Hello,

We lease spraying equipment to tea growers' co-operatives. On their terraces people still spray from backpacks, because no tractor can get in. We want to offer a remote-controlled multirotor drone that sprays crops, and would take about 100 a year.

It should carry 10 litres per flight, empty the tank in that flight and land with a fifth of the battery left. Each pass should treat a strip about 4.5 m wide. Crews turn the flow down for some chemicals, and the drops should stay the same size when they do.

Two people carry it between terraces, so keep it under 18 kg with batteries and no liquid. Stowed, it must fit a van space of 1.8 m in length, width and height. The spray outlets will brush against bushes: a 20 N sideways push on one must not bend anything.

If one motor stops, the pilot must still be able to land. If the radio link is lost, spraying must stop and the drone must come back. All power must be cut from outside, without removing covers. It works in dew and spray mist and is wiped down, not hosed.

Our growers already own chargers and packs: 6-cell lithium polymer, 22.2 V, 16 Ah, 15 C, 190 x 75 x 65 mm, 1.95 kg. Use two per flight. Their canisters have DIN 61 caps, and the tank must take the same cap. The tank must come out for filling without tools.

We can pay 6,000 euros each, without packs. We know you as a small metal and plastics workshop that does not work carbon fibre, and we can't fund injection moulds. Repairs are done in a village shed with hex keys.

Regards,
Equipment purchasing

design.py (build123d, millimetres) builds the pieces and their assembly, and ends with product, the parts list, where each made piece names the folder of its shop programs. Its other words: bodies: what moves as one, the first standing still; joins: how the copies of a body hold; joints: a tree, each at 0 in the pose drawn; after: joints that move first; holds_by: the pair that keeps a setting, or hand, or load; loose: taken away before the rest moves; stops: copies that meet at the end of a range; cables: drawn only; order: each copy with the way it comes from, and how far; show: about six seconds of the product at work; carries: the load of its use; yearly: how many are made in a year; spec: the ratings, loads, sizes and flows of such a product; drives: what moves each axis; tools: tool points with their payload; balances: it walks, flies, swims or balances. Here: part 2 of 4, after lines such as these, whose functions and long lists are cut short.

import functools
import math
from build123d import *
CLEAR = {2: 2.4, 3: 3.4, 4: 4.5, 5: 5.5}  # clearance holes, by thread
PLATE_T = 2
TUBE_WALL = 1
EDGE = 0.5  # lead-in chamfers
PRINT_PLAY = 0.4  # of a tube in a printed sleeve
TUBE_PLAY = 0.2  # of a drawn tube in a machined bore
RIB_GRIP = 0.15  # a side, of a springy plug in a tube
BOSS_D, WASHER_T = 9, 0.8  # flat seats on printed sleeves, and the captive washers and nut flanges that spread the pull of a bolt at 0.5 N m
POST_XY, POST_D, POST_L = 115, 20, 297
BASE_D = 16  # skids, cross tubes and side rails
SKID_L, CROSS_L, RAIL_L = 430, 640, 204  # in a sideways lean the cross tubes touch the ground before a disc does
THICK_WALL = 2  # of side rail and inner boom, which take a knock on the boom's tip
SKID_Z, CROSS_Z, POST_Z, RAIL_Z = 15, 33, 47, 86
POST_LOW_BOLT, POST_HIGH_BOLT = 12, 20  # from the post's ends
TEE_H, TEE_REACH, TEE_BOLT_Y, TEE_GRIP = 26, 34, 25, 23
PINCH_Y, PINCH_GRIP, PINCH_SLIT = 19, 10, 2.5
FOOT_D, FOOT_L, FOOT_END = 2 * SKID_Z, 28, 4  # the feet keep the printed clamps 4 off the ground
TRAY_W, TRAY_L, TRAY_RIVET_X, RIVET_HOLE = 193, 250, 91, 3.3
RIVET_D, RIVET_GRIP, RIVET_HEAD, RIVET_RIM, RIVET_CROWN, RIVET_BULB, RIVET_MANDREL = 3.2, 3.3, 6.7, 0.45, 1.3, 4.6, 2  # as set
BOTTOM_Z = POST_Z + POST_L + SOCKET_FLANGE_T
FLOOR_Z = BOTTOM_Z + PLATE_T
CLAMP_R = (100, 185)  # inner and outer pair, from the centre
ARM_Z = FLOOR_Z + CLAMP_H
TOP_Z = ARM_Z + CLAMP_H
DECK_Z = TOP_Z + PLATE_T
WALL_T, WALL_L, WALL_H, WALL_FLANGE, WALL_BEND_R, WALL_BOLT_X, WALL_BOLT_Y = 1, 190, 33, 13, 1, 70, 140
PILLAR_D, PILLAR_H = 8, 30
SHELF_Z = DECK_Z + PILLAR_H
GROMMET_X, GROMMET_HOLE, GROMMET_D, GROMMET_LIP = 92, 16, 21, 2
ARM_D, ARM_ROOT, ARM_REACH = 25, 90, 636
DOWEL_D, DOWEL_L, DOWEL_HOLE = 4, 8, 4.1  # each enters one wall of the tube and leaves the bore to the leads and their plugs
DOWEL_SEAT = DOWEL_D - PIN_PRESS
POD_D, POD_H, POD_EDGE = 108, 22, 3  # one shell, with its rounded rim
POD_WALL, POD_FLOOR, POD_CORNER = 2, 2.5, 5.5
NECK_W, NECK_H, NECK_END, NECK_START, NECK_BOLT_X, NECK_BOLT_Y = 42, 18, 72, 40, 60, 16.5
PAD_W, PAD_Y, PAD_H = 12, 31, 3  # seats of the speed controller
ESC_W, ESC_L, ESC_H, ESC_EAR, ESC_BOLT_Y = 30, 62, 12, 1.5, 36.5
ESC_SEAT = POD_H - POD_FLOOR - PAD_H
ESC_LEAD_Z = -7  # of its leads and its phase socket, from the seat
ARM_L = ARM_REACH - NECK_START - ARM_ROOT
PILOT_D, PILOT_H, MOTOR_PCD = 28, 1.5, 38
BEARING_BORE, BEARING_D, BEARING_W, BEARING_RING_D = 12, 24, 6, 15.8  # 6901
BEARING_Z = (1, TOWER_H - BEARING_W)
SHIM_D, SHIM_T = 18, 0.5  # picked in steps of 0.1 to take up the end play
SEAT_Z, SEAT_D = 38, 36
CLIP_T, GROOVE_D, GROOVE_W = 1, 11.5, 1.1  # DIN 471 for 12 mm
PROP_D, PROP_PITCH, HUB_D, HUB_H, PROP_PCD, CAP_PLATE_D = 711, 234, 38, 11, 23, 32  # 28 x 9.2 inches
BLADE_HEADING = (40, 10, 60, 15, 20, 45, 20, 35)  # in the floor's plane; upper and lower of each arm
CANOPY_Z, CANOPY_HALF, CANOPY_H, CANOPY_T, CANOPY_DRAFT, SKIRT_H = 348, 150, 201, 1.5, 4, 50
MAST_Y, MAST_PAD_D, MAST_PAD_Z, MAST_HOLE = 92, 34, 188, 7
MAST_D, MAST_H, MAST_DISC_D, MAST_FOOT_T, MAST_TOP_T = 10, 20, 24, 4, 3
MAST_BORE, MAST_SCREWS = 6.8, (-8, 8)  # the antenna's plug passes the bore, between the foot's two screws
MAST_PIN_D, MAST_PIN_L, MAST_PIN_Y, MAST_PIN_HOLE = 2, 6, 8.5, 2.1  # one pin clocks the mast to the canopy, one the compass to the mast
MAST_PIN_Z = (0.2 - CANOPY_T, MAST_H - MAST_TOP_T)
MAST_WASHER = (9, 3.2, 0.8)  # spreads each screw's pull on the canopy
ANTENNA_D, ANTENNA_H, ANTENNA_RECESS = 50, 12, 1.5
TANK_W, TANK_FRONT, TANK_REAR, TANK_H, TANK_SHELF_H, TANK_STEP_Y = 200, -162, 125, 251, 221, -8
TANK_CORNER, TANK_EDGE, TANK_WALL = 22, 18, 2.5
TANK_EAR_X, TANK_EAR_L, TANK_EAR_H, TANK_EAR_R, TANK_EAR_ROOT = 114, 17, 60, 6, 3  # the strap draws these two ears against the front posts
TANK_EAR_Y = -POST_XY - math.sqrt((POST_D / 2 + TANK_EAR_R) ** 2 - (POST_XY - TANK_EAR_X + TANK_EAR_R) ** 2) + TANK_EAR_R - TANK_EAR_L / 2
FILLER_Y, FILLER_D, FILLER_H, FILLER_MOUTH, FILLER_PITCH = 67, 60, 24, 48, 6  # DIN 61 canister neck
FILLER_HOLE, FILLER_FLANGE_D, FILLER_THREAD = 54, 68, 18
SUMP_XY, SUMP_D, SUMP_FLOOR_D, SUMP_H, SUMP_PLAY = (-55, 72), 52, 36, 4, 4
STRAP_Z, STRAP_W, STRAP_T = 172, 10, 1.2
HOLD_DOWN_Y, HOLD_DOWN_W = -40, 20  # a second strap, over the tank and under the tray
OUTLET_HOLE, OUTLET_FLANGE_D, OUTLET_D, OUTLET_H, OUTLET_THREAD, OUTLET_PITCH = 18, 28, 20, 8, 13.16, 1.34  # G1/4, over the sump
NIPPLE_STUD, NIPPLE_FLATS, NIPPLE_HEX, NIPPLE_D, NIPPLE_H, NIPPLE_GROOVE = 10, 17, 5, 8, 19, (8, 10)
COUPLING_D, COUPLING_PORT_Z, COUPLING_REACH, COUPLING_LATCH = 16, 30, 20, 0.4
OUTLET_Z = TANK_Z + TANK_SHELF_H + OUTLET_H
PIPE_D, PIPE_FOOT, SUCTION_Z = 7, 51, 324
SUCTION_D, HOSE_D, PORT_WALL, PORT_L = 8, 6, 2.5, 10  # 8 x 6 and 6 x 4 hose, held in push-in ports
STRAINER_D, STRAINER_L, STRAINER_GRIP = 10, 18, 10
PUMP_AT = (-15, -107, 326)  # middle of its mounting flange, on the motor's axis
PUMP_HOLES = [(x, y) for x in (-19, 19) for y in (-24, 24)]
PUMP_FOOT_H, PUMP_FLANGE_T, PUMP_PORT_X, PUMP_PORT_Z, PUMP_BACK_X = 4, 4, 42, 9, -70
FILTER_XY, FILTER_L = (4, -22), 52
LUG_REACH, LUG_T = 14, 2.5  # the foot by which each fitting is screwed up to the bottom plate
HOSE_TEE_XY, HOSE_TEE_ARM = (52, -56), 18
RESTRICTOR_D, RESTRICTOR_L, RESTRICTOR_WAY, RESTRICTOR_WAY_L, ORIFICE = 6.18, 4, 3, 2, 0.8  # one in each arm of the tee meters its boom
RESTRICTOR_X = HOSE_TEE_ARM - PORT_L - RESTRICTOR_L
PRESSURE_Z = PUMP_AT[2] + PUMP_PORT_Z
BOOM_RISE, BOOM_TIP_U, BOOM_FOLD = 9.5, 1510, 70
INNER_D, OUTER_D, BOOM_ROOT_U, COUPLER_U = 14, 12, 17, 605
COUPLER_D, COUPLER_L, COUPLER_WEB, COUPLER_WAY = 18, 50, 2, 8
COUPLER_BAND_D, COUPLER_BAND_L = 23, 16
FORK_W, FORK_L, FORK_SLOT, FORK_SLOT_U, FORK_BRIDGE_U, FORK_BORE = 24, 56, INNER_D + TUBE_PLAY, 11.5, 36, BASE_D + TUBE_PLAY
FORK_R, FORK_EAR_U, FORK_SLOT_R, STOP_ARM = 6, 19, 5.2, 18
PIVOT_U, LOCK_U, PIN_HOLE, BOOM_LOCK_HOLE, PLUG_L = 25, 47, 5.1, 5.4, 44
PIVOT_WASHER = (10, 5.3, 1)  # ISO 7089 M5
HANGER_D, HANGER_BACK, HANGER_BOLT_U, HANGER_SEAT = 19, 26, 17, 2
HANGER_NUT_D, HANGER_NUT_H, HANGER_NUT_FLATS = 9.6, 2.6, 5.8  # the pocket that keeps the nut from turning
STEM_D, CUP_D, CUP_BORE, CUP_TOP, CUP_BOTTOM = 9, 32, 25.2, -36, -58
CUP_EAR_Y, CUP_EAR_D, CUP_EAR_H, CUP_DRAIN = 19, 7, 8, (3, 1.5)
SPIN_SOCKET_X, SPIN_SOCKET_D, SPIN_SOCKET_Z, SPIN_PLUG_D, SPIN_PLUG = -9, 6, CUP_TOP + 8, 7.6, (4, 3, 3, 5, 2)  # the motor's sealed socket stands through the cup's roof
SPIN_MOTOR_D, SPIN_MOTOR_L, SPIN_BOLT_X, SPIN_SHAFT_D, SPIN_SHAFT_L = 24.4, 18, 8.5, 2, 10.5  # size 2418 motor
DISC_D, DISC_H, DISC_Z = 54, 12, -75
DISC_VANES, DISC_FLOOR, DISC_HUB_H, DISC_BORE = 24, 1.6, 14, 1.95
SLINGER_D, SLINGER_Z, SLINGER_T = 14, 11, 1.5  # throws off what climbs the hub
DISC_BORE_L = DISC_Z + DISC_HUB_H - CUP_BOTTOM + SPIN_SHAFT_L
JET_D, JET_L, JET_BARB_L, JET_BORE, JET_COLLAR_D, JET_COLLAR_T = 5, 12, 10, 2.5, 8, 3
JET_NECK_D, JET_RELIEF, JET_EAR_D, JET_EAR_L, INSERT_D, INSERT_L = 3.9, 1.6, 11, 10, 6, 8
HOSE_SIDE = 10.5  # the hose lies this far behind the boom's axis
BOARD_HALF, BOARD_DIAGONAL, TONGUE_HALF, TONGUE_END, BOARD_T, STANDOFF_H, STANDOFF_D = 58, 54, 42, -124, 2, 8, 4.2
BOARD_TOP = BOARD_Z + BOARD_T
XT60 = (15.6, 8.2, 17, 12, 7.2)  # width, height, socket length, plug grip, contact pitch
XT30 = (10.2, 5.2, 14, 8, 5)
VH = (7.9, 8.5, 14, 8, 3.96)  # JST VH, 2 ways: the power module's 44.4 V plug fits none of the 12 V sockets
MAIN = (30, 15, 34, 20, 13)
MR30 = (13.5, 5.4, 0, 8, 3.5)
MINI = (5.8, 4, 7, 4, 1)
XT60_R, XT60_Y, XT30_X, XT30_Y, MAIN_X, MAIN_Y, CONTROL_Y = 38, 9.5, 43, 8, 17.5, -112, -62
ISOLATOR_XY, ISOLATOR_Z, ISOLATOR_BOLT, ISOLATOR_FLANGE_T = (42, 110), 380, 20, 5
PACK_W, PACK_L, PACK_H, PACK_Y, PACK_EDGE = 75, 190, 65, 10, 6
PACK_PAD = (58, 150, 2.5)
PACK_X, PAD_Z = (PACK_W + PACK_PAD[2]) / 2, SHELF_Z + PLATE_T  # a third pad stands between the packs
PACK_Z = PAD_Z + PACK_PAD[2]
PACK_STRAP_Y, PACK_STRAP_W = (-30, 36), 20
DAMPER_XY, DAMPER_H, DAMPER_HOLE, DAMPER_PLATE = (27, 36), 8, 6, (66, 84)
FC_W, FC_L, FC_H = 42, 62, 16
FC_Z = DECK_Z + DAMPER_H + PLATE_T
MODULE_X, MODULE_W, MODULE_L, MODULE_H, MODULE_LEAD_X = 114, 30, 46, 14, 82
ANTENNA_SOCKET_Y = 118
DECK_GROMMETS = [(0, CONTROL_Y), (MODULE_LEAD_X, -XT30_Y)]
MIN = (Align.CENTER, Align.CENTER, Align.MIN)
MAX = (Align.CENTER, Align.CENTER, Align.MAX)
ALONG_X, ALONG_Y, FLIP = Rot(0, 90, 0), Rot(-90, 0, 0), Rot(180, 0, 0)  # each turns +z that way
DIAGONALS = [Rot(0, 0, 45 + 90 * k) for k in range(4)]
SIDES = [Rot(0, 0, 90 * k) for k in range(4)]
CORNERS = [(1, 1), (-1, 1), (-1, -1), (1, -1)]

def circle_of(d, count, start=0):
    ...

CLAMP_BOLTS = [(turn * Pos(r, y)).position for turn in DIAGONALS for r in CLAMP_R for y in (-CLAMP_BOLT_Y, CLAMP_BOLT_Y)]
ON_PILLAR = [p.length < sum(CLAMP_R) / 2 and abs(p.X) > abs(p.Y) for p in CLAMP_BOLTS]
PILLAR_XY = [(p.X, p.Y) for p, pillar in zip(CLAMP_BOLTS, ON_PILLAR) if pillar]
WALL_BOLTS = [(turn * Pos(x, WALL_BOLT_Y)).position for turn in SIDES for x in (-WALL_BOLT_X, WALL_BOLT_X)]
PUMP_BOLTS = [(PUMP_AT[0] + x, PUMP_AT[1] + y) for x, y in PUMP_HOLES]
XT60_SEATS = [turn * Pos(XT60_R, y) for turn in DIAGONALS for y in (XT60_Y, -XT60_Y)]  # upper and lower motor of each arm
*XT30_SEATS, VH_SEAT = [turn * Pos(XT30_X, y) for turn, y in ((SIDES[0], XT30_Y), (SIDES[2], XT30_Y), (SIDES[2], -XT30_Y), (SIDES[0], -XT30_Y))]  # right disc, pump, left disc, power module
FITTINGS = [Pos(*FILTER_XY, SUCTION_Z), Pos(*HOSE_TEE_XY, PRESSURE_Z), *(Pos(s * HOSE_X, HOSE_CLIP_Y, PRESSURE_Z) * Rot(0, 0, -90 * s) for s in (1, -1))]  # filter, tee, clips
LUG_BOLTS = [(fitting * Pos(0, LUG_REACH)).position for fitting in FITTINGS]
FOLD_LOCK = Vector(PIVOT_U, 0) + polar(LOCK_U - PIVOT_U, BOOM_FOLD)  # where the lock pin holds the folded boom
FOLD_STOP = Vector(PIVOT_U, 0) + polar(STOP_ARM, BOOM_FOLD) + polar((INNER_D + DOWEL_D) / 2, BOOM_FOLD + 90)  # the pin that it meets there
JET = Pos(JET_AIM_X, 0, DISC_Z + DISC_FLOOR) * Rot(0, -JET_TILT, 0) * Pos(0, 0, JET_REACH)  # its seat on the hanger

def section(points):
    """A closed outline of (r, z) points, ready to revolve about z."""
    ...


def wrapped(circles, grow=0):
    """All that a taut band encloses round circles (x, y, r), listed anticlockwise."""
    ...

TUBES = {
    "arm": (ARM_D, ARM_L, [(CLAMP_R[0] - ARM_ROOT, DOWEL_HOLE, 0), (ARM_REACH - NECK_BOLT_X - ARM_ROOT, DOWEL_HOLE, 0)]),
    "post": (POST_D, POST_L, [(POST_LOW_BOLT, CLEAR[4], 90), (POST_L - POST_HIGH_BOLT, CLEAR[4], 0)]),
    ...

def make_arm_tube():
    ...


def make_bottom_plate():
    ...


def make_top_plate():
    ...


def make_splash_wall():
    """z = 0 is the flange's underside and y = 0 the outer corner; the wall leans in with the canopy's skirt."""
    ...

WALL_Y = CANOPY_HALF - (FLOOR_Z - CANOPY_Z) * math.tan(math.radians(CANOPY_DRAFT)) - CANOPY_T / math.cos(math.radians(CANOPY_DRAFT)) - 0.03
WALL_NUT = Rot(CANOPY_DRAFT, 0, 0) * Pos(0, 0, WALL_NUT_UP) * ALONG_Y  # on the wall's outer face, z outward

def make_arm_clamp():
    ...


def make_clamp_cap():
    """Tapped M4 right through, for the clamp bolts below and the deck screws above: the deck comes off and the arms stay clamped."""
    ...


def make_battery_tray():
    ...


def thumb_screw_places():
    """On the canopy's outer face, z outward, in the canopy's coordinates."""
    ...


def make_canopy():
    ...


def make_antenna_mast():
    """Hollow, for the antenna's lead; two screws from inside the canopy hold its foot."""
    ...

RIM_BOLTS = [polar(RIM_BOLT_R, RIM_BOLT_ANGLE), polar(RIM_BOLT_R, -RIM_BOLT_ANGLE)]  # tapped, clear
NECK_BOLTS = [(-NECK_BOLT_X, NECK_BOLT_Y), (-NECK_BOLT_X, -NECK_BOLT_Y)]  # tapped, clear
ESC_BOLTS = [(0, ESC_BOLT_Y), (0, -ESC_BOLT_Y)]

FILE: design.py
# ---------------------------------------------------------------- boom
def fork_outline():
    """Seen from the side: the rail passes through the origin and the boom leaves along +x; the ear holds it folded."""
    level = FORK_W / 2 - FORK_R
    with BuildSketch() as outline:
        with Locations((-FORK_W / 2, 0)):
            RectangleRounded(FORK_L + FORK_W / 2, FORK_W, FORK_R, align=(Align.MIN, Align.CENTER))
        add(wrapped([(FORK_EAR_U, level, FORK_R), (FORK_L - FORK_R, level, FORK_R), (FOLD_LOCK.X, FOLD_LOCK.Y, FORK_R), (FOLD_STOP.X, FOLD_STOP.Y, FORK_R)]))
        fillet(outline.vertices().sort_by_distance((FORK_EAR_U - FORK_R, FORK_W / 2, 0))[0], FORK_R)
    return outline.sketch


def fork_slot(end):
    with BuildSketch() as slot:
        with Locations((FORK_SLOT_U, 0)):
            RectangleRounded(end - FORK_SLOT_U, FORK_SLOT, FORK_SLOT_R, align=(Align.MIN, Align.CENTER))
    return slot.sketch


def make_boom_fork():
    """The boom pivots between the cheeks, from the bridge below to the stop pin across the ears."""
    with BuildPart() as fork:
        extrude(Plane.XZ * fork_outline(), amount=FORK_W / 2, both=True)
        extrude(Pos(0, 0, -INNER_D / 2) * fork_slot(FORK_L + 10), amount=2 * FORK_W, mode=Mode.SUBTRACT)
        extrude(fork_slot(FORK_BRIDGE_U), amount=-FORK_W, mode=Mode.SUBTRACT)
        for u, w, d in ((0, 0, FORK_BORE), (PIVOT_U, 0, PIN_HOLE), (LOCK_U, 0, PIN_HOLE), (FOLD_LOCK.X, FOLD_LOCK.Y, PIN_HOLE), (FOLD_STOP.X, FOLD_STOP.Y, DOWEL_SEAT)):
            with Locations(Pos(u, 0, w) * ALONG_Y):
                Cylinder(d / 2, FORK_W, mode=Mode.SUBTRACT)
        chamfer([e for e in fork.edges().filter_by(GeomType.CIRCLE) if e.radius > BASE_D / 2], EDGE)
        Cylinder(CLEAR[4] / 2, FORK_W, mode=Mode.SUBTRACT)
    return fork.part


BOOM_PLUG_D = INNER_D - 2 * THICK_WALL - 0.3


def make_boom_plug():
    """Bonded into the boom's root, where the pivot and the lock pin bear."""
    with BuildPart() as plug:
        Cylinder(BOOM_PLUG_D / 2, PLUG_L, align=MIN)
        chamfer(plug.edges().filter_by(GeomType.CIRCLE).sort_by(Axis.Z)[-1], EDGE)
        for z, d, _ in TUBES["inner"][2]:
            with Locations(Pos(0, 0, z) * ALONG_Y):
                Cylinder(d / 2, INNER_D, mode=Mode.SUBTRACT)
    return plug.part


def coupler_flank(side):
    """The outside as (r, z), from one end up onto the band."""
    r, end, band_r, band_z = COUPLER_D / 2, COUPLER_L / 2, COUPLER_BAND_D / 2, COUPLER_BAND_L / 2
    return [(radius, side * z) for radius, z in ((r - EDGE, end), (r, end - EDGE), (r, band_z), (band_r - 1, band_z), (band_r, band_z - 1))]


def make_boom_coupler():
    """The inner boom is bonded in from -z and the outer from +z."""
    end, web, way = COUPLER_L / 2, COUPLER_WEB / 2, COUPLER_WAY / 2
    big, small = (INNER_D + TUBE_PLAY) / 2, (OUTER_D + TUBE_PLAY) / 2
    with BuildPart() as coupler:
        revolve(section([*coupler_flank(-1), *coupler_flank(1)[::-1], (small + EDGE, end), (small, end - EDGE), (small, web),
                         (way, web), (way, -web), (big, -web), (big, EDGE - end), (big + EDGE, -end)]))
    return coupler.part


RISE = Rot(0, -BOOM_RISE, 0)
CUP_EARS = [(0, CUP_EAR_Y), (0, -CUP_EAR_Y)]


def nut_pocket():
    with BuildSketch() as pocket:
        RegularPolygon(HANGER_NUT_FLATS / 2, 6, major_radius=False)
    return pocket.sketch


def make_atomiser_hanger():
    """Collar, stem and motor cup in one; the origin is on the boom's axis, plumb over the disc."""
    with BuildPart() as hanger:
        with Locations(RISE * Pos(-HANGER_BACK, 0) * ALONG_X):
            Cylinder(HANGER_D / 2 - 1, HANGER_BACK + 7, align=MIN)
        fillet(hanger.edges().filter_by(GeomType.CIRCLE).sort_by(Axis.X)[-1], 4)
        revolve(section([(0, 0), (STEM_D / 2, 0), (STEM_D / 2, CUP_TOP + 8), (CUP_D / 2 - 2, CUP_TOP + 2), (CUP_D / 2, CUP_TOP), (CUP_D / 2, CUP_BOTTOM), (0, CUP_BOTTOM)]))
        with BuildSketch(Plane.XY.offset(CUP_BOTTOM)):
            SlotCenterToCenter(2 * CUP_EAR_Y, CUP_EAR_D, rotation=90)
        extrude(amount=CUP_EAR_H)
        with Locations((SPIN_SOCKET_X, 0, SPIN_SOCKET_Z)):
            Cylinder(SPIN_PLUG_D / 2 + 0.8, SPIN_SOCKET_Z - CUP_TOP, align=MAX)  # the plug's seat
        with Locations(JET):
            Cylinder(JET_EAR_D / 2, JET_EAR_L, align=MAX)
        low, high = ((JET * Pos(0, 0, z)).position for z in (1 - JET_EAR_L, -1))
        extrude(section([(1 - CUP_D / 2, CUP_BOTTOM + 2), (1 - CUP_D / 2, CUP_BOTTOM + 12), (high.X, high.Z), (low.X, low.Z)]), amount=3, both=True)  # web to the jet's ear
        with Locations(JET):
            Cylinder(INSERT_D / 2, JET_L, align=MAX, mode=Mode.SUBTRACT)  # for the M5 heat-set insert
        nut_seat = RISE * Pos(-HANGER_BOLT_U, 0, -HANGER_D / 2)
        with Locations(nut_seat):
            Cylinder(HANGER_NUT_D / 2, 2 * HANGER_NUT_H)
        extrude(nut_seat * nut_pocket(), amount=-2 * HANGER_NUT_H, mode=Mode.SUBTRACT)
        with Locations(RISE * Pos(-HANGER_BOLT_U, 0)):
            Cylinder(CUP_EAR_D / 2, HANGER_D)
            Cylinder(CLEAR[3] / 2, HANGER_D, mode=Mode.SUBTRACT)
        with Locations(RISE * Pos(HANGER_SEAT, 0) * ALONG_X):
            Cylinder((OUTER_D + PRINT_PLAY) / 2, 2 * HANGER_BACK, align=MAX, mode=Mode.SUBTRACT)
        for places, d, depth in (([(0, 0)], CUP_BORE, CUP_TOP - CUP_BOTTOM - 1), ([(SPIN_SOCKET_X, 0)], SPIN_SOCKET_D + PRINT_PLAY, SPIN_SOCKET_Z - CUP_BOTTOM),
                                 (CUP_EARS, CLEAR[2], CUP_EAR_H)):
            with Locations([(x, y, CUP_BOTTOM) for x, y in places]):
                Cylinder(d / 2, depth, align=MIN, mode=Mode.SUBTRACT)
        with Locations((CUP_D / 2, 0, CUP_BOTTOM)):
            Box(CUP_D / 2, *CUP_DRAIN, align=MIN, mode=Mode.SUBTRACT)  # drains the cup
    return hanger.part


def make_atomiser_plate():
    with BuildPart() as plate:
        with BuildSketch():
            Circle(CUP_D / 2)
            SlotCenterToCenter(2 * CUP_EAR_Y, CUP_EAR_D, rotation=90)
            Circle(6.2 / 2, mode=Mode.SUBTRACT)  # centres the motor's boss
            with Locations((-SPIN_BOLT_X, 0), (SPIN_BOLT_X, 0)):
                Circle(CLEAR[2] / 2, mode=Mode.SUBTRACT)
            with Locations(CUP_EARS):
                Circle(2 / 2, mode=Mode.SUBTRACT)  # M2
        extrude(amount=PLATE_T)
    return plate.part


def make_atomiser_disc():
    """A dish whose vanes fling the liquid off its rim as fine drops."""
    r = DISC_D / 2
    with BuildPart() as disc:
        revolve(section([(0, 0), (r - 11, 0), (r - 3, 4), (r, DISC_H - 2), (r, DISC_H), (r - 1, DISC_H), (r - 4.2, 5.2), (r - 11.4, DISC_FLOOR), (5, DISC_FLOOR), (3.5, 4), (3.5, DISC_HUB_H), (0, DISC_HUB_H)]))
        with Locations((0, 0, SLINGER_Z)):
            Cylinder(SLINGER_D / 2, SLINGER_T, align=MIN)
        vane = extrude(section([(r - 10, 1.5), (r - 3.6, 4.6), (r - 0.8, DISC_H - 1), (r - 3, DISC_H - 1), (r - 5.4, 6.4)]), amount=0.5, both=True, mode=Mode.PRIVATE)
        with PolarLocations(0, DISC_VANES):
            add(vane)
        with Locations((0, 0, DISC_HUB_H)):
            Cylinder(DISC_BORE / 2, DISC_BORE_L, align=MAX, mode=Mode.SUBTRACT)
    return disc.part


def make_feed_jet():
    """Screwed in by its collar, M5; the 6 x 4 hose goes on the barb, and the open bore lays the liquid on the disc at 1.5 m/s."""
    r, neck, top = JET_D / 2, JET_NECK_D / 2, JET_COLLAR_T + JET_BARB_L
    with BuildPart() as jet:
        revolve(section([(JET_BORE / 2, -JET_L), (r - EDGE, -JET_L), (r, EDGE - JET_L), (r, -JET_RELIEF), (neck, -JET_RELIEF), (neck, 0),
                         (JET_COLLAR_D / 2, 0), (JET_COLLAR_D / 2, JET_COLLAR_T), (neck, JET_COLLAR_T), (neck, top - 5), (r, top - 5), (r, top - 4), (neck, top), (JET_BORE / 2, top)]))
    return jet.part


# ---------------------------------------------------------------- bought: standard parts
def make_socket_screw(d, length):
    """ISO 4762"""
    head, key = {2: (3.8, 1.5), 3: (5.5, 2.5), 4: (7, 3), 5: (8.5, 4)}[d]
    with BuildPart() as screw:
        Cylinder(head / 2, d, align=MIN)
        chamfer(screw.edges().sort_by(Axis.Z)[-1], d / 10)
        Cylinder(d / 2, length, align=MAX)
        with BuildSketch(Plane.XY.offset(d)):
            RegularPolygon(key / 2, 6, major_radius=False)
        extrude(amount=-0.55 * d, mode=Mode.SUBTRACT)
    return screw.part


def make_button_screw(d, length):
    """ISO 7380; M2 is the pan head of ISO 7045"""
    head, high, key = {2: (4, 1.6, 1.3), 3: (5.7, 1.65, 2), 4: (7.6, 2.2, 2.5)}[d]
    with BuildPart() as screw:
        revolve(section([(0, -length), (d / 2, -length), (d / 2, 0), (head / 2, 0), (head / 2, 0.2 * high), (0.4 * head, 0.65 * high), (0.25 * head, high), (0, high)]))
        with BuildSketch(Plane.XY.offset(high)):
            RegularPolygon(key / 2, 6, major_radius=False)
        extrude(amount=-0.6 * high, mode=Mode.SUBTRACT)
    return screw.part


def make_nut(d):
    """ISO 10511 with its nylon ring"""
    flats, metal, high = {3: (5.5, 2.4, 4), 4: (7, 3.2, 5), 5: (8, 4.7, 6.2)}[d]
    with BuildPart() as nut:
        with BuildSketch():
            RegularPolygon(flats / 2, 6, major_radius=False)
        extrude(amount=metal)
        Cylinder(0.46 * flats, high, align=MIN)
        Cylinder(d / 2, high, align=MIN, mode=Mode.SUBTRACT)
    return nut.part


def make_washer_screw(length):
    """An M4 socket screw with its captive washer, whose underside is z = 0."""
    with BuildPart() as screw:
        Cylinder(BOSS_D / 2, WASHER_T, align=MIN)
        add(Pos(0, 0, WASHER_T) * make_socket_screw(4, length))
    return screw.part


def make_flange_nut():
    """M4, with a nylon ring"""
    with BuildPart() as nut:
        add(ring(BOSS_D + 1, 4, WASHER_T))
        add(Pos(0, 0, WASHER_T) * make_nut(4))
    return nut.part


def ring(outside, bore, high):
    with BuildPart() as part:
        Cylinder(outside / 2, high, align=MIN)
        Cylinder(bore / 2, high, align=MIN, mode=Mode.SUBTRACT)
    return part.part


def make_inner_ring():
    return ring(BEARING_RING_D, BEARING_BORE, BEARING_W)


def make_outer_ring():
    """With the balls and shields."""
    r, inner, land = BEARING_D / 2, BEARING_RING_D / 2 + 0.1, BEARING_D / 2 - 1.9
    with BuildPart() as outer:
        revolve(section([(land, 0), (r, 0), (r, BEARING_W), (land, BEARING_W), (land, BEARING_W - 0.3), (inner, BEARING_W - 0.3), (inner, 0.3), (land, 0.3)]))
    return outer.part


def make_shim():
    return ring(SHIM_D, BEARING_BORE + 0.1, SHIM_T)


def make_standoff():
    return ring(STANDOFF_D, 3, STANDOFF_H)


def make_insert():
    with BuildPart() as insert:
        Cylinder(INSERT_D / 2, INSERT_L, align=MAX)
        Cylinder(JET_D / 2, INSERT_L, align=MAX, mode=Mode.SUBTRACT)  # M5
    return insert.part


def make_pillar():
    """A plain spacer; its screw runs through tray, pillar and deck into the clamp cap."""
    return ring(PILLAR_D, CLEAR[4], PILLAR_H)


def make_rivet_body():
    """As set through the tray and one wall of a tube."""
    r, head, bore, back = RIVET_D / 2, RIVET_HEAD / 2, RIVET_MANDREL / 2, -RIVET_GRIP
    tail = (0.54 * RIVET_D, back - RIVET_D)
    with BuildPart() as body:
        with BuildSketch(Plane.XZ):
            with BuildLine():
                Polyline((head, RIVET_RIM), (head, 0), (r, 0), (r, back))
                Spline((r, back), (RIVET_BULB / 2, back - 0.4 * RIVET_D), tail, tangents=((1, 0), (-0.2, -1)))  # swollen by the mandrel
                Polyline(tail, (bore, tail[1]), (bore, RIVET_CROWN))
                ThreePointArc((bore, RIVET_CROWN), (0.32 * RIVET_HEAD, RIVET_RIM + 0.72 * (RIVET_CROWN - RIVET_RIM)), (head, RIVET_RIM))
            make_face()
        revolve(axis=Axis.Z)
    return body.part


def make_rivet_mandrel():
    top, tail = 0.3 * RIVET_CROWN, -RIVET_GRIP - RIVET_D
    with BuildPart() as mandrel:
        with Locations((0, 0, tail)):
            Cylinder(RIVET_MANDREL / 2, top - tail, align=MIN)  # broken off inside the head
            Cylinder(0.46 * RIVET_D, 0.4 * RIVET_D, align=MAX)
        fillet(mandrel.edges().group_by(Axis.Z)[0], 0.25 * RIVET_D)
    return mandrel.part


def make_clinch_nut():
    with BuildPart() as nut:
        revolve(section([(1.5, -0.9), (STANDOFF_D / 2, -0.9), (STANDOFF_D / 2, 0), (3.15, 0), (3.15, 1.5), (1.5, 1.5)]))
    return nut.part


def make_dowel(d, length):
    with BuildPart() as dowel:
        Cylinder(d / 2, length, align=MIN)
        chamfer(dowel.edges().filter_by(GeomType.CIRCLE), d / 10)
    return dowel.part


def make_circlip():
    inner, lug, gap = GROOVE_D / 2, 3.3, 3.3
    with BuildPart() as clip:
        with BuildSketch():
            with Locations((0, 0.35)):
                Circle(inner + 1.45)
            with Locations((-gap, -0.6 * inner), (gap, -0.6 * inner)):
                Rectangle(3.4, inner + lug, align=(Align.CENTER, Align.MAX))
            Circle(inner + lug, mode=Mode.INTERSECT)
            Circle(inner, mode=Mode.SUBTRACT)
            Rectangle(gap, inner + 2 * lug, align=(Align.CENTER, Align.MAX), mode=Mode.SUBTRACT)
            with Locations((-gap, -6.5), (gap, -6.5)):
                Circle(0.85, mode=Mode.SUBTRACT)  # for the pliers
        extrude(amount=CLIP_T)
    return clip.part


def make_thumb_screw():
    with BuildPart() as screw:
        revolve(section([(0, -8), (1.5, -8), (1.5, 0), (3, 0), (3, 5), (6, 5), (6, 7.5), (0, 7.5)]))
        with BuildSketch(Plane.XY.offset(5)):
            with PolarLocations(6.1, 17):
                Rectangle(0.7, 0.7, rotation=45)
        extrude(amount=2.5, mode=Mode.SUBTRACT)
    return screw.part


def make_lock_pin():
    """A ball lock pin of 25 grip, with its balls drawn in."""
    with BuildPart() as pin:
        revolve(section([(0, -31), (2, -31), (2.5, -30), (2.5, 0), (5, 0), (5, 2), (3.5, 4), (3.5, 9), (7, 11), (7, 14), (2, 14), (2, 16), (0, 16)]))
    return pin.part


def make_plate_grommet():
    """The plate lies from z = 0 down."""
    lip, groove, bore, panel = GROMMET_D / 2, GROMMET_HOLE / 2, 12, PLATE_T
    with BuildPart() as part:
        revolve(section([(bore / 2, GROMMET_LIP), (lip - 1, GROMMET_LIP), (lip, 1), (lip, 0), (groove, 0), (groove, -panel), (lip, -panel), (lip, -panel - 1),
                         (lip - 1, -panel - GROMMET_LIP), (bore / 2, -panel - GROMMET_LIP)]))
    return part.part


def make_rubber_foot():
    """The skid's end lies on z = 0."""
    with BuildPart() as foot:
        with Locations((0, 0, FOOT_END)):
            Cylinder(FOOT_D / 2, FOOT_L, align=MAX)
        fillet(foot.edges().filter_by(GeomType.CIRCLE), 3)
        Cylinder(0.96 * BASE_D / 2, FOOT_L, align=MAX, mode=Mode.SUBTRACT)  # stretched over the skid
    return foot.part


def make_tube_plug():
    r, inside = BASE_D / 2, BASE_D / 2 - TUBE_WALL + RIB_GRIP
    with BuildPart() as plug:
        revolve(section([(0, 3), (r - 1, 3), (r, 2), (r, 0), (inside, 0), (inside, -10), (inside - 0.6, -11), (inside - 1.2, -11), (inside - 1.2, 0), (0, 0)]))
    return plug.part


def make_arm_bush():
    """Keeps the leads off the arm tube's edge, which lies on z = 0."""
    r, inside = ARM_D / 2 - 0.1, ARM_D / 2 - TUBE_WALL + RIB_GRIP
    with BuildPart() as bush:
        revolve(section([(inside - 0.5, 1), (r, 1), (r, 0), (inside, 0), (inside, -4.5), (inside - 0.4, -5), (inside - 0.9, -5), (inside - 0.9, 0.6)]))
    return bush.part


def make_damper():
    """A rubber ball with a grooved neck at each end; z = 0 is the top plate's upper face."""
    neck, h = DAMPER_HOLE / 2, DAMPER_H
    with BuildPart() as damper:
        revolve(section([(1.5, -PLATE_T - 1.5), (neck, -PLATE_T - 1.5), (neck + 1, -PLATE_T), (neck, -PLATE_T), (neck, 0), (4.5, 0), (6, 2.5), (6, h - 2.5), (4.5, h), (neck, h),
                         (neck, h + PLATE_T), (neck + 1, h + PLATE_T), (neck, h + PLATE_T + 1.5), (1.5, h + PLATE_T + 1.5)]))
    return damper.part


def band(circles, thick, wide, buckle_at, buckle):
    """A strap drawn taut round circles, with its buckle outside it."""
    with BuildPart() as strap:
        extrude(wrapped(circles, thick), amount=wide / 2, both=True)
        with Locations(buckle_at):
            Box(*buckle)
        extrude(wrapped(circles), amount=wide, both=True, mode=Mode.SUBTRACT)
    return strap.part


def make_tank_strap():
    posts = [(x * POST_XY, y * POST_XY, POST_D / 2) for x, y in CORNERS]
    nose = [(x * (TANK_W / 2 - TANK_EDGE), TANK_FRONT + TANK_EDGE, TANK_EDGE) for x in (-1, 1)]
    ears = [(x * (TANK_EAR_X - TANK_EAR_R), TANK_EAR_Y - TANK_EAR_L / 2 + TANK_EAR_R, TANK_EAR_R) for x in (-1, 1)]
    return band([*posts[:3], ears[0], *nose, ears[1], posts[3]], STRAP_T, STRAP_W, (-POST_XY - POST_D / 2 - 3, 0), (5, 20, STRAP_W + 4))


def make_hold_down_strap():
    """Round the tank and its tray; y = 0 is the tray's upper face."""
    x = TANK_W / 2 - TANK_EDGE
    right = [(TRAY_W / 2, -PLATE_T, 0.02), (x, TANK_EDGE, TANK_EDGE), (x, TANK_H - TANK_EDGE, TANK_EDGE)]
    return band(right + [(-x, y, r) for x, y, r in right[::-1]], STRAP_T, HOLD_DOWN_W, (-TANK_W / 2 - 3, 0.75 * TANK_H), (5, 20, HOLD_DOWN_W + 4))


def make_inner_tie():
    return band([(0, 0, INNER_D / 2), (0, HOSE_SIDE, 5)], 1, 2.5, (0, HOSE_SIDE + 7), (4, 3.6, 4.4))


def make_outer_tie():
    return band([(0, 0, OUTER_D / 2), (0, HOSE_SIDE, 5)], 1, 2.5, (0, HOSE_SIDE + 7), (4, 3.6, 4.4))


def make_pack_strap():
    """Round both packs and the tray; z = 0 is the tray's underside."""
    half, high = PACK_X + PACK_W / 2, PACK_Z + PACK_H - SHELF_Z
    with BuildPart() as strap:
        for grow, mode in ((STRAP_T, Mode.ADD), (0, Mode.SUBTRACT)):
            with BuildSketch(Plane.XZ) as loop:
                with Locations((0, high / 2)):
                    Rectangle(2 * (half + grow), high + 2 * grow)
                fillet(loop.vertices().group_by(Axis.Y)[-1], PACK_EDGE + grow)
            extrude(amount=PACK_STRAP_W / 2, both=True, mode=mode)
    return strap.part


# ---------------------------------------------------------------- bought: electrics
def keyed(size, less=0):
    """A connector's section: two corners are cut off, so that it goes in one way only."""
    with BuildSketch() as face:
        Rectangle(size[0] - less, size[1] - less)
        chamfer(face.vertices().group_by(Axis.X)[-1], (size[1] - less) / 4)
    return face.sketch


def make_socket(size):
    """Its mouth faces +z."""
    with BuildPart() as socket:
        extrude(keyed(size), amount=size[2])
        extrude(Pos(0, 0, size[2]) * keyed(size, 1.6), amount=-0.4 * size[2], mode=Mode.SUBTRACT)
    return socket.part


def make_plug(size):
    """Drawn in its socket's coordinates; the leads leave its top."""
    with BuildPart() as plug:
        extrude(Pos(0, 0, size[2]) * keyed(size, 0.4), amount=size[3])
        extrude(Pos(0, 0, size[2]) * keyed(size, 1.56), amount=-0.38 * size[2])
    return plug.part


def make_antenna_socket():
    with BuildPart() as socket:
        Box(19, 19, 1, align=MIN)  # its adhesive foot
        add(make_socket(MINI))
    return socket.part


def make_isolator_socket():
    """Its mouth faces +z, and its flange lies on the bottom plate."""
    with BuildPart() as socket:
        add(make_socket(MAIN))
        with BuildSketch(Plane.XY.offset(ISOLATOR_Z - FLOOR_Z)):
            RectangleRounded(2 * ISOLATOR_BOLT + 8, MAIN[1] + 4, 3)
            add(keyed(MAIN, 1), mode=Mode.SUBTRACT)
            with Locations((-ISOLATOR_BOLT, 0), (ISOLATOR_BOLT, 0)):
                Circle(3 / 2, mode=Mode.SUBTRACT)  # M3
        extrude(amount=-ISOLATOR_FLANGE_T)
    return socket.part


def make_isolator_plug():
    """A link across both contacts, with a knob to pull it by."""
    with BuildPart() as plug:
        add(make_plug(MAIN))
        with BuildSketch(Plane.XY.offset(MAIN[2] + MAIN[3])):
            RectangleRounded(MAIN[0] + 4, MAIN[1] + 6, 4)
        extrude(amount=-4)
    return plug.part


def cased(width, length, high, edge):
    with BuildPart() as case:
        Box(width, length, high, align=MIN)
        fillet(case.edges().filter_by(Axis.Z), edge)
        chamfer(case.edges().group_by(Axis.Z)[-1], edge / 3)
    return case.part


FC_PORT, FC_PORT_PITCH, FC_PORT_Z, FC_SUPPLY_Y = (6, 5, 0, 7, 2.5), 6.6, 11.5, 22
FC_SIDE_PORTS = [(side, ahead * FC_PORT_PITCH * (1 + up * side * ahead / 2)) for side, ahead in CORNERS for up in (1, -1)] + [(1, FC_SUPPLY_Y), (-1, FC_SUPPLY_Y)]
FC_PORTS = [*(Pos(side * FC_W / 2, y, FC_PORT_Z) * Rot(0, 0, 90 * side) * Rot(90, 0, 0) for side, y in FC_SIDE_PORTS),  # eight rotors, power module, receiver
            *(Pos(0, end * FC_L / 2, FC_PORT_Z) * Rot(-90 * end, 0, 0) for end in (-1, 1))]  # distribution board, antenna


def make_flight_controller():
    with BuildPart() as controller:
        add(cased(FC_W, FC_L, FC_H, 3))
        for port in FC_PORTS:
            extrude(port * keyed(FC_PORT, 1), amount=-5, mode=Mode.SUBTRACT)
    return controller.part


def port_plug(size):
    """For a socket that is sunk in a unit's case, whose face is z = 0."""
    with BuildPart() as plug:
        extrude(keyed(size), amount=size[3])
        extrude(keyed(size, 0.96), amount=-4.8)
    return plug.part


def make_signal_plug():
    return port_plug(FC_PORT)


def make_phase_plug():
    return port_plug(MR30)


def make_atomiser_plug():
    """A right-angle plug that seals on the motor's socket, whose mouth is z = 0."""
    with BuildPart() as plug:
        Cylinder(SPIN_PLUG_D / 2, SPIN_PLUG[3], align=MIN)
        fillet(plug.edges().sort_by(Axis.Z)[-1], 1)
        extrude(keyed(SPIN_PLUG, -0.04), amount=0.2 - SPIN_PLUG[2])
    return plug.part


def make_power_module():
    return cased(MODULE_W, MODULE_L, MODULE_H, 3)


def make_receiver():
    with BuildPart() as receiver:
        add(cased(MODULE_W, MODULE_L, MODULE_H, 3))
        with Locations([(0, y, MODULE_H) for y in (-15, 15)]):
            Cylinder(1.5, 55, align=MIN)  # aerials, clear of the metal plates
    return receiver.part


def make_antenna():
    with BuildPart() as antenna:
        Cylinder(ANTENNA_D / 2, ANTENNA_H, align=MIN)
        fillet(antenna.edges().sort_by(Axis.Z)[-1], ANTENNA_H - 4)
        Cylinder(MAST_DISC_D / 2 + 0.1, ANTENNA_RECESS, align=MIN, mode=Mode.SUBTRACT)
        with Locations((0, MAST_PIN_Y)):
            Cylinder(MAST_PIN_HOLE / 2, MAST_PIN_L - 1, align=MIN, mode=Mode.SUBTRACT)
    return antenna.part


def make_battery_pack():
    with BuildPart() as pack:
        Box(PACK_W, PACK_L, PACK_H, align=MIN)
        fillet(pack.edges().filter_by(Axis.Y), PACK_EDGE)
    return pack.part


def make_pack_pad():
    with BuildPart() as pad:
        with BuildSketch():
            RectangleRounded(*PACK_PAD[:2], 6)
        extrude(amount=PACK_PAD[2])
    return pad.part


PHASE_PORT = Pos(ESC_W / 2, 0, ESC_LEAD_Z) * Rot(0, 0, 90) * Rot(90, 0, 0)


def make_speed_controller():
    """Its heat plate lies on z = 0, and the case hangs below."""
    with BuildPart() as esc:
        with BuildSketch():
            RectangleRounded(ESC_W, ESC_L, 3)
        extrude(amount=-ESC_H)
        with BuildSketch():
            SlotCenterToCenter(2 * ESC_BOLT_Y, PAD_W - 2, rotation=90)
            with Locations(ESC_BOLTS):
                Circle(CLEAR[3] / 2, mode=Mode.SUBTRACT)
        extrude(amount=-ESC_EAR)
        with BuildSketch(Plane.XY.offset(-ESC_H)):
            with GridLocations(4, 0, 6, 1):
                Rectangle(2, ESC_L - 10)
        extrude(amount=2, mode=Mode.SUBTRACT)  # cooling fins
        extrude(PHASE_PORT * keyed(MR30, 1), amount=-5, mode=Mode.SUBTRACT)
    return esc.part


def make_spin_motor():
    """Its front lies on z = 0 and the can above it."""
    with BuildPart() as motor:
        Cylinder(SPIN_MOTOR_D / 2, SPIN_MOTOR_L, align=MIN)
        Cylinder(3, 1.2, align=MAX)
        mouth = Pos(SPIN_SOCKET_X, 0, SPIN_SOCKET_Z - CUP_BOTTOM)
        with Locations(mouth):
            Cylinder(SPIN_SOCKET_D / 2, mouth.position.Z - SPIN_MOTOR_L, align=MAX)
        extrude(mouth * keyed(SPIN_PLUG), amount=-SPIN_PLUG[2], mode=Mode.SUBTRACT)
        Cylinder(SPIN_SHAFT_D / 2 + 0.02, 2 * (SPIN_MOTOR_L - 2), mode=Mode.SUBTRACT)
        with Locations((-SPIN_BOLT_X, 0), (SPIN_BOLT_X, 0)):
            Cylinder(1, 3, align=MIN, mode=Mode.SUBTRACT)  # M2
    return motor.part


def make_spin_shaft():
    with BuildPart() as shaft:
        with Locations((0, 0, -SPIN_SHAFT_L)):
            Cylinder(SPIN_SHAFT_D / 2, SPIN_SHAFT_L + SPIN_MOTOR_L - 2.1, align=MIN)
    return shaft.part


# ---------------------------------------------------------------- bought: plumbing
PUMP_TOP = BOTTOM_Z - PUMP_FOOT_H - PUMP_AT[2]
PUMP_HEAD_X, PUMP_SPLIT, PUMP_BOTTOM = (-18, 30), -13, -22


def port(hose, length):
    """A push-in port, whose mouth is z = 0; the collet that holds the hose is drawn as one with it"""
    with BuildPart() as body:
        Cylinder(hose / 2 + PORT_WALL, length, align=MAX)
        chamfer(body.edges().sort_by(Axis.Z)[-1], EDGE)
        Cylinder(hose / 2 + 0.05, PORT_L, align=MAX, mode=Mode.SUBTRACT)
        Cylinder(hose / 2 - 1, length, align=MAX, mode=Mode.SUBTRACT)
    return body.part


def make_pump_motor():
    with BuildPart() as motor:
        with Locations(Pos(PUMP_BACK_X, 0) * ALONG_X):
            Cylinder(18, PUMP_HEAD_X[0] - PUMP_BACK_X, align=MIN)
        fillet(motor.edges().filter_by(GeomType.CIRCLE).sort_by(Axis.X)[0], 3)
        with Locations(Pos(PUMP_BACK_X, 0) * ALONG_X):
            Cylinder(2.02, PUMP_HEAD_X[0] - PUMP_BACK_X, align=MIN, mode=Mode.SUBTRACT)
        with Locations(Pos(PUMP_BACK_X + 8, 0) * ALONG_X):
            Cylinder(12.5, 36, align=MIN, mode=Mode.SUBTRACT)
    return motor.part


def make_pump_rotor():
    """Armature, shaft and the eccentric that works the diaphragm."""
    with BuildPart() as rotor:
        with Locations(Pos(PUMP_BACK_X - 2, 0) * ALONG_X):
            Cylinder(2, -PUMP_BACK_X, align=MIN)
        with Locations(Pos(PUMP_BACK_X + 8.1, 0) * ALONG_X):
            Cylinder(12, 35.8, align=MIN)
        with Locations(Pos(-12, 0, 1.5) * ALONG_X):
            Cylinder(7, 8, align=MIN)
    return rotor.part


def make_pump_head():
    with BuildPart() as head:
        with Locations((sum(PUMP_HEAD_X) / 2, 0, PUMP_TOP - 3)):
            Box(PUMP_HEAD_X[1] - PUMP_HEAD_X[0], 40, PUMP_TOP - 3 - PUMP_SPLIT, align=MAX)
        fillet(head.edges().filter_by(Axis.Z), 4)
        with BuildSketch(Plane.XY.offset(PUMP_TOP)):
            RectangleRounded(48, 58, 5)
            with Locations(PUMP_HOLES):
                Circle(CLEAR[3] / 2, mode=Mode.SUBTRACT)
        extrude(amount=-PUMP_FLANGE_T)
        with Locations(Pos(PUMP_HEAD_X[0], 0) * ALONG_X):
            Cylinder(18, 10, align=MAX, mode=Mode.SUBTRACT)
            Cylinder(10, 18, align=MIN, mode=Mode.SUBTRACT)  # crank case
        with Locations(Pos(4, -20) * ALONG_Y):
            Cylinder(7, 8, align=MAX)  # the bypass valve, from outlet back to inlet
        for z, hose in ((-PUMP_PORT_Z, SUCTION_D), (PUMP_PORT_Z, HOSE_D)):
            with Locations(Pos(PUMP_PORT_X, 0, z) * ALONG_X):
                add(port(hose, PUMP_PORT_X - PUMP_HEAD_X[1]))
                Cylinder(hose / 2 - 1, 24, align=MAX, mode=Mode.SUBTRACT)
    return head.part


def make_pump_cover():
    with BuildPart() as cover:
        with BuildSketch(Plane.XY.offset(PUMP_SPLIT)):
            with Locations((sum(PUMP_HEAD_X) / 2, 0)):
                RectangleRounded(PUMP_HEAD_X[1] - PUMP_HEAD_X[0], 40, 4)
        extrude(amount=PUMP_BOTTOM - PUMP_SPLIT)
        chamfer(cover.edges().group_by(Axis.Z)[0], 1.5)
        with Locations([(sum(PUMP_HEAD_X) / 2 + x, y, PUMP_BOTTOM) for x in (-18, 0, 18) for y in (-14, 14)]):
            Cylinder(2.5, 2, mode=Mode.SUBTRACT)  # screw wells
    return cover.part


def make_pump_foot():
    return ring(10, CLEAR[3], PUMP_FOOT_H)


def lug(axis_z):
    """A fitting's post and foot; the foot points along +y, clear of the body, so that its screw is reached from below."""
    high = BOTTOM_Z - axis_z
    with BuildPart() as post:
        Cylinder(3.5, high, align=MIN)
        with BuildSketch(Plane.XY.offset(high)):
            SlotCenterPoint((0, LUG_REACH / 2), (0, LUG_REACH), 8)
            with Locations((0, LUG_REACH)):
                Circle(CLEAR[3] / 2, mode=Mode.SUBTRACT)
        extrude(amount=-LUG_T)
    return post.part


def make_filter():
    """Its axis is x."""
    with BuildPart() as body:
        Cylinder(10, FILTER_L - 2 * (PORT_L + 2), rotation=(0, 90, 0))
        chamfer(body.edges().filter_by(GeomType.CIRCLE), 3)
        with Locations([turn * Pos(FILTER_L / 2, 0) * ALONG_X for turn in SIDES[::2]]):
            add(port(SUCTION_D, PORT_L + 2))
        add(lug(SUCTION_Z))
        Cylinder(SUCTION_D / 2 - 1, FILTER_L, rotation=(0, 90, 0), mode=Mode.SUBTRACT)
    return body.part

def make_hose_tee():
    """The hose from the pump comes in along -y."""
    with BuildPart() as tee:
        Cylinder(6, 2 * HOSE_TEE_ARM, rotation=(0, 90, 0))
        Cylinder(5.5, HOSE_TEE_ARM, rotation=(90, 0, 0), align=MIN)
        add(lug(PRESSURE_Z))
        for turn, depth in ((SIDES[0], PORT_L + RESTRICTOR_L), (SIDES[2], PORT_L + RESTRICTOR_L), (SIDES[3], PORT_L)):
            with Locations(turn * Pos(HOSE_TEE_ARM, 0) * ALONG_X):
                Cylinder(HOSE_D / 2 + 0.05, depth, align=MAX, mode=Mode.SUBTRACT)
                Cylinder(HOSE_D / 2 - 1, HOSE_TEE_ARM, align=MAX, mode=Mode.SUBTRACT)
    return tee.part


def make_hose_clip():
    """The hose runs along x."""
    with BuildPart() as clip:
        Cylinder(4.6, 8, rotation=(0, 90, 0))
        add(lug(PRESSURE_Z))
        Cylinder(3.1, 8, rotation=(0, 90, 0), mode=Mode.SUBTRACT)
    return clip.part


def make_post_tie():
    return band([(0, 0, POST_D / 2), (0, POST_D / 2 + 5, 6.5)], 1, 2.5, (0, POST_D / 2 + 13.5), (4, 3.6, 4.4))


def make_strainer():
    """The pipe's end lies on z = 0; the slots stand in the sump, so that the tank empties."""
    r, low = STRAINER_D / 2, STRAINER_GRIP - STRAINER_L
    with BuildPart() as strainer:
        revolve(section([(0, low), (r - 1, low), (r, low + 1), (r, STRAINER_GRIP), (PIPE_D / 2 - RIB_GRIP, STRAINER_GRIP), (PIPE_D / 2 - RIB_GRIP, 0), (2.5, 0), (3.4, -1), (3.4, low + 1), (0, low + 1)]))
        with Locations([Pos(0, 0, low + 3.5) * Rot(0, 0, angle) for angle in (0, 60, 120)]):
            Box(2 * STRAINER_D, 1.2, 4.6, mode=Mode.SUBTRACT)
    return strainer.part


def make_filler_neck():
    """Spin-welded into the tank, whose outer face is z = 0."""
    r, bore, spigot, flange = FILLER_D / 2, FILLER_MOUTH / 2, FILLER_HOLE / 2, FILLER_FLANGE_D / 2
    with BuildPart() as neck:
        revolve(section([(bore, -4), (spigot - 1, -4), (spigot, -3), (spigot, 0), (flange, 0), (flange, 3), (r, 3), (r, FILLER_H - 1), (r - 1, FILLER_H), (bore, FILLER_H)]))
    return neck.part


def make_tank_outlet():
    """Spin-welded into the tank, whose outer face is z = 0; pipe and strainer come out through its thread."""
    r, bore, spigot, flange = OUTLET_D / 2, OUTLET_THREAD / 2, OUTLET_HOLE / 2, OUTLET_FLANGE_D / 2
    with BuildPart() as outlet:
        revolve(section([(bore, -4), (spigot - 1, -4), (spigot, -3), (spigot, 0), (flange, 0), (flange, 3), (r, 3), (r, OUTLET_H), (bore, OUTLET_H)]))
    return outlet.part


def make_coupling_nipple():
    """z = 0 is the outlet's face."""
    r, stud, groove, (low, high) = NIPPLE_D / 2, OUTLET_THREAD / 2, NIPPLE_D / 2 - COUPLING_LATCH - 0.1, NIPPLE_GROOVE
    with BuildPart() as nipple:
        with BuildSketch():
            RegularPolygon(NIPPLE_FLATS / 2, 6, major_radius=False)
        extrude(amount=NIPPLE_HEX)
        revolve(section([(0, -NIPPLE_STUD), (stud, -NIPPLE_STUD), (stud, 0), (r, 0), (r, low), (groove, low), (groove, high), (r, high), (r, NIPPLE_H - 2), (r - 0.7, NIPPLE_H), (0, NIPPLE_H)]))
        Cylinder(PIPE_D / 2 - 0.04, NIPPLE_STUD, align=MAX, mode=Mode.SUBTRACT)
        Cylinder(PIPE_D / 2 - TUBE_WALL, NIPPLE_H, align=MIN, mode=Mode.SUBTRACT)
    return nipple.part


def make_coupling_body():
    """In the nipple's coordinates: an elbow toward -y, with the thumb latch's button at the rear."""
    r, bore, way, mouth, (low, high) = COUPLING_D / 2, NIPPLE_D / 2, PIPE_D / 2 - TUBE_WALL, NIPPLE_HEX, NIPPLE_GROOVE
    with BuildPart() as body:
        with Locations((0, 0, mouth)):
            Cylinder(r, COUPLING_PORT_Z + r - mouth, align=MIN)
        fillet(body.edges().sort_by(Axis.Z)[-1], 1)
        with Locations((0, r, high + 2)):
            Box(10, 6, 10)
        with Locations(Pos(0, -COUPLING_REACH, COUPLING_PORT_Z) * ALONG_Y * FLIP):
            add(port(SUCTION_D, COUPLING_REACH))
            Cylinder(way, COUPLING_REACH, align=MAX, mode=Mode.SUBTRACT)
        revolve(section([(0, mouth), (bore + EDGE, mouth), (bore, mouth + EDGE), (bore, low), (bore - COUPLING_LATCH, high), (bore, high), (bore, NIPPLE_H), (way, NIPPLE_H),
                         (way, COUPLING_PORT_Z + way + 1), (0, COUPLING_PORT_Z + way + 1)]), mode=Mode.SUBTRACT)
    return body.part


def make_tank_cap():
    """z = 0 is the neck's rim."""
    r = FILLER_D / 2
    with BuildPart() as cap:
        revolve(section([(0.75, 0), (r, 0), (r, -FILLER_THREAD), (r + 4, -FILLER_THREAD), (r + 4, 2), (r + 2, 4), (5, 4), (4, 7), (0.75, 7)]))  # vented through the pip
        with BuildSketch(Plane.XY.offset(-15)):
            with PolarLocations(r + 5, 24):
                Circle(2)
        extrude(amount=20, mode=Mode.SUBTRACT)
    return cap.part


# ---------------------------------------------------------------- places
def bolt_at(place, grip):
    return place * Pos(0, 0, grip / 2)


def nut_at(place, grip):
    return place * FLIP * Pos(0, 0, grip / 2)


def at_height(points, z):
    return [Pos(*tuple(p)[:2], z) for p in points]


POST_AXES = [Pos(x * POST_XY, y * POST_XY) for x, y in CORNERS]
OUT_X = [Rot(0, 90 * x, 0) for x, y in CORNERS]
OUT_Y = [Rot(-90 * y, 0, 0) for x, y in CORNERS]
FOOT_BOLTS = [axis * Pos(0, 0, z) * way[k] for z, way in ((SKID_Z, [out * FLIP for out in OUT_X]), (CROSS_Z, OUT_Y), (POST_Z + POST_LOW_BOLT, OUT_Y)) for k, axis in enumerate(POST_AXES)]
POST_BOLTS = [axis * Pos(0, 0, POST_Z + POST_L - POST_HIGH_BOLT) * out for axis, out in zip(POST_AXES, OUT_X)]
SKID_ENDS = [Pos(x * POST_XY, y * SKID_L / 2, SKID_Z) * out for (x, y), out in zip(CORNERS, OUT_Y)]
CROSS_ENDS = [Pos(x * CROSS_L / 2, y * POST_XY, CROSS_Z) * out for (x, y), out in zip(CORNERS, OUT_X)]
TEES = [axis * Pos(0, 0, RAIL_Z) * Rot(0, 0, 90 + 90 * y) for axis, (x, y) in zip(POST_AXES, CORNERS)]
TEE_BOLTS = [tee * Pos(0, TEE_BOLT_Y) for tee in TEES]
PINCH_BOLTS = [Pos(x * POST_XY, y * (POST_XY + PINCH_Y), RAIL_Z) * out * FLIP for (x, y), out in zip(CORNERS, OUT_X)]
WALLS = [turn * Pos(0, WALL_Y, FLOOR_Z) for turn in SIDES]
CLINCH_NUTS = [wall * WALL_NUT * Pos(0, 0, -WALL_T) * FLIP for wall in WALLS]
THUMB_SCREWS = [Pos(0, 0, CANOPY_Z) * place for place in thumb_screw_places()]

ARMS = [turn * Pos(0, 0, ARM_Z) for turn in DIAGONALS]
CLAMPS = [arm * Pos(r, 0) * Rot(flip, 0, 0) * Rot(0, 0, 90) * Rot(90, 0, 0) for flip in (180, 0) for arm in ARMS for r in CLAMP_R]  # the clamps, then their caps
SHELLS = [arm * Pos(ARM_REACH, 0) * Rot(flip, 0, 0) for arm in ARMS for flip in (0, 180)]  # upper, lower
MOTORS = [shell * Pos(0, 0, POD_H) for shell in SHELLS]
UPRIGHT = [1, -1] * 4
SPIN = [1, -1, -1, 1] * 2  # 1 is anticlockwise from above
ROTORS = [motor * Rot(0, 0, up * (heading - 45 - 90 * (k // 2))) for k, (motor, up, heading) in enumerate(zip(MOTORS, UPRIGHT, BLADE_HEADING))]
PROPS = [rotor * Pos(0, 0, SEAT_Z + HUB_H / 2) * Rot(90 - 90 * up, 0, 0) for rotor, up in zip(ROTORS, UPRIGHT)]
BEARINGS = [motor * Pos(0, 0, z) for motor in MOTORS for z in BEARING_Z]
MOTOR_SCREWS = [motor * Pos(x, y, -POD_FLOOR) * FLIP for motor in MOTORS for x, y in circle_of(MOTOR_PCD, 4, 45)]
PROP_SCREWS = [rotor * Pos(x, y, SEAT_Z + HUB_H + PLATE_T) for rotor in ROTORS for x, y in circle_of(PROP_PCD, 4)]
ESC_SCREWS = [shell * Pos(x, y, ESC_SEAT - ESC_EAR) * FLIP for shell in SHELLS for x, y in ESC_BOLTS]
PHASE_PLUGS = [shell * Pos(0, 0, ESC_SEAT) * PHASE_PORT for shell in SHELLS]
NECK_SCREWS = [shell * Pos(*NECK_BOLTS[1], NECK_H) for shell in SHELLS]
RIM_SCREWS = [shell * Pos(*RIM_BOLTS[1], POD_H) for shell in SHELLS]

HANDS = (1, -1)  # the right boom, toward +x, and the left
RAILS = [Rot(0, 0, 90 - 90 * hand) * Pos(POST_XY, 0, RAIL_Z) for hand in HANDS]
BOOMS = [rail * RISE for rail in RAILS]
TIPS = [boom * Pos(BOOM_TIP_U, 0) * RISE.inverse() for boom in BOOMS]
PIVOTS = [boom * Pos(PIVOT_U, 0) * Rot(90 * hand, 0, 0) for boom, hand in zip(BOOMS, HANDS)]  # heads toward the front
LOCK_PINS = [boom * Pos(LOCK_U, 0) * Rot(90 * hand, 0, 0) * Pos(0, 0, FORK_W / 2) for boom, hand in zip(BOOMS, HANDS)]
PIVOT_GRIP = FORK_W + 2 * PIVOT_WASHER[2]
HANGER_BOLTS = [boom * Pos(BOOM_TIP_U - HANGER_BOLT_U, 0) for boom in BOOMS]
SPIN_MOTORS = [tip * Pos(0, 0, CUP_BOTTOM) for tip in TIPS]
SPIN_SCREWS = [motor * Pos(x, 0, -PLATE_T) * FLIP for motor in SPIN_MOTORS for x in (-SPIN_BOLT_X, SPIN_BOLT_X)]
SPIN_PLUGS = [tip * Pos(SPIN_SOCKET_X, 0, SPIN_SOCKET_Z) for tip in TIPS]
JETS = [tip * JET for tip in TIPS]
CUP_SCREWS = [motor * Pos(x, y, CUP_EAR_H) for motor in SPIN_MOTORS for x, y in CUP_EARS]


def ties(stations):
    return [boom * Pos(u, 0) * Rot(90 - 90 * hand, 0, 0) * ALONG_X for boom, hand in zip(BOOMS, HANDS) for u in stations]


LYING = Rot(0, 0, 90) * Rot(90, 0, 0)  # a socket that lies on the board, its mouth toward +x
XT60S = [seat * Pos(0, 0, BOARD_TOP + XT60[1] / 2) * LYING * Rot(0, 0, 180) for seat in XT60_SEATS]  # an XT60PW has its poles the other way round from an XT30PW
XT30S = [seat * Pos(0, 0, BOARD_TOP + XT30[1] / 2) * LYING for seat in XT30_SEATS]
AVIONICS = VH_SEAT * Pos(0, 0, BOARD_TOP + VH[1] / 2) * LYING
MAINS = [Pos(x, MAIN_Y, BOARD_TOP) for x in (MAIN_X, -MAIN_X)]
CONTROL = Pos(0, CONTROL_Y, BOARD_TOP)
ISOLATOR = Pos(*ISOLATOR_XY, ISOLATOR_Z) * Rot(0, 0, 90) * FLIP
SIGNAL_PLUGS = [Pos(0, 0, FC_Z) * port for port in FC_PORTS]
MAST = Pos(0, MAST_Y, CANOPY_Z + MAST_PAD_Z)
ANTENNA_SOCKET = Pos(0, ANTENNA_SOCKET_Y, DECK_Z)
PUMP = Pos(*PUMP_AT)
PIPE = Pos(*SUMP_XY, PIPE_FOOT)
COUPLING = Pos(*SUMP_XY, OUTLET_Z)  # on the shelf, where a hand reaches it from the rear
RESTRICTORS = [FITTINGS[1] * turn * Pos(RESTRICTOR_X, 0) * ALONG_X for turn in SIDES[::2]]

if __name__ == "__main__":
    screw = functools.cache(make_socket_screw)
    button = functools.cache(make_button_screw)
    nut = functools.cache(make_nut)
    dowel = make_dowel(DOWEL_D, DOWEL_L)
    flange_nut = make_flange_nut()

    def each(piece, places):
        return [place * piece for place in places]

    assembly = Compound(children=[
        Pos(0, 0, BOTTOM_Z) * make_bottom_plate(),  # Bottom plate-1
        Pos(0, 0, TOP_Z) * make_top_plate(),  # Top plate-1
        *each(make_splash_wall(), WALLS),  # Splash wall
        *each(make_clinch_nut(), CLINCH_NUTS + at_height(PUMP_BOLTS + LUG_BOLTS, FLOOR_Z) + at_height(WALL_BOLTS, FLOOR_Z + WALL_T)),  # Clinch nut
        *each(button(3, 8), [p * FLIP for p in at_height(WALL_BOLTS, BOTTOM_Z)]),  # Wall screw
        *each(make_plate_grommet(), [Pos(GROMMET_X, 0, FLOOR_Z), Pos(-GROMMET_X, 0, FLOOR_Z), *at_height(DECK_GROMMETS, DECK_Z)]),  # Plate grommet
        *each(make_arm_clamp(), CLAMPS[:8]),  # Arm clamp
        *each(make_clamp_cap(), CLAMPS[8:]),  # Clamp cap
        *each(screw(4, 30), [p * FLIP for p in at_height(CLAMP_BOLTS, BOTTOM_Z)]),  # Clamp bolt
        *each(button(4, 8), at_height([p for p, pillar in zip(CLAMP_BOLTS, ON_PILLAR) if not pillar], DECK_Z)),  # Deck screw
        *each(make_pillar(), at_height(PILLAR_XY, DECK_Z)),  # Pillar
        Pos(0, 0, SHELF_Z) * make_battery_tray(),  # Battery tray-1
        *each(screw(4, 40), at_height(PILLAR_XY, PAD_Z)),  # Pillar screw
        Pos(0, 0, CANOPY_Z) * make_canopy(),  # Canopy-1
        *each(make_thumb_screw(), THUMB_SCREWS),  # Thumb screw
        MAST * make_antenna_mast(),  # Antenna mast-1
        *each(make_dowel(MAST_PIN_D, MAST_PIN_L), [MAST * Pos(0, MAST_PIN_Y, z) for z in MAST_PIN_Z]),  # Mast pin
        *each(ring(*MAST_WASHER), [MAST * Pos(x, 0, -CANOPY_T) * FLIP for x in MAST_SCREWS]),  # Mast washer
        *each(button(3, 6), [MAST * Pos(x, 0, -CANOPY_T - MAST_WASHER[2]) * FLIP for x in MAST_SCREWS]),  # Mast screw
        MAST * Pos(0, 0, MAST_H - ANTENNA_RECESS) * make_antenna(),  # Antenna-1

        *each(make_arm_tube(), [arm * Pos(ARM_ROOT, 0) * ALONG_X for arm in ARMS]),  # Arm tube
        *each(make_arm_bush(), [arm * Pos(r, 0) * Rot(0, out, 0) for arm in ARMS for r, out in ((ARM_ROOT, -90), (ARM_ROOT + ARM_L, 90))]),  # Arm bush
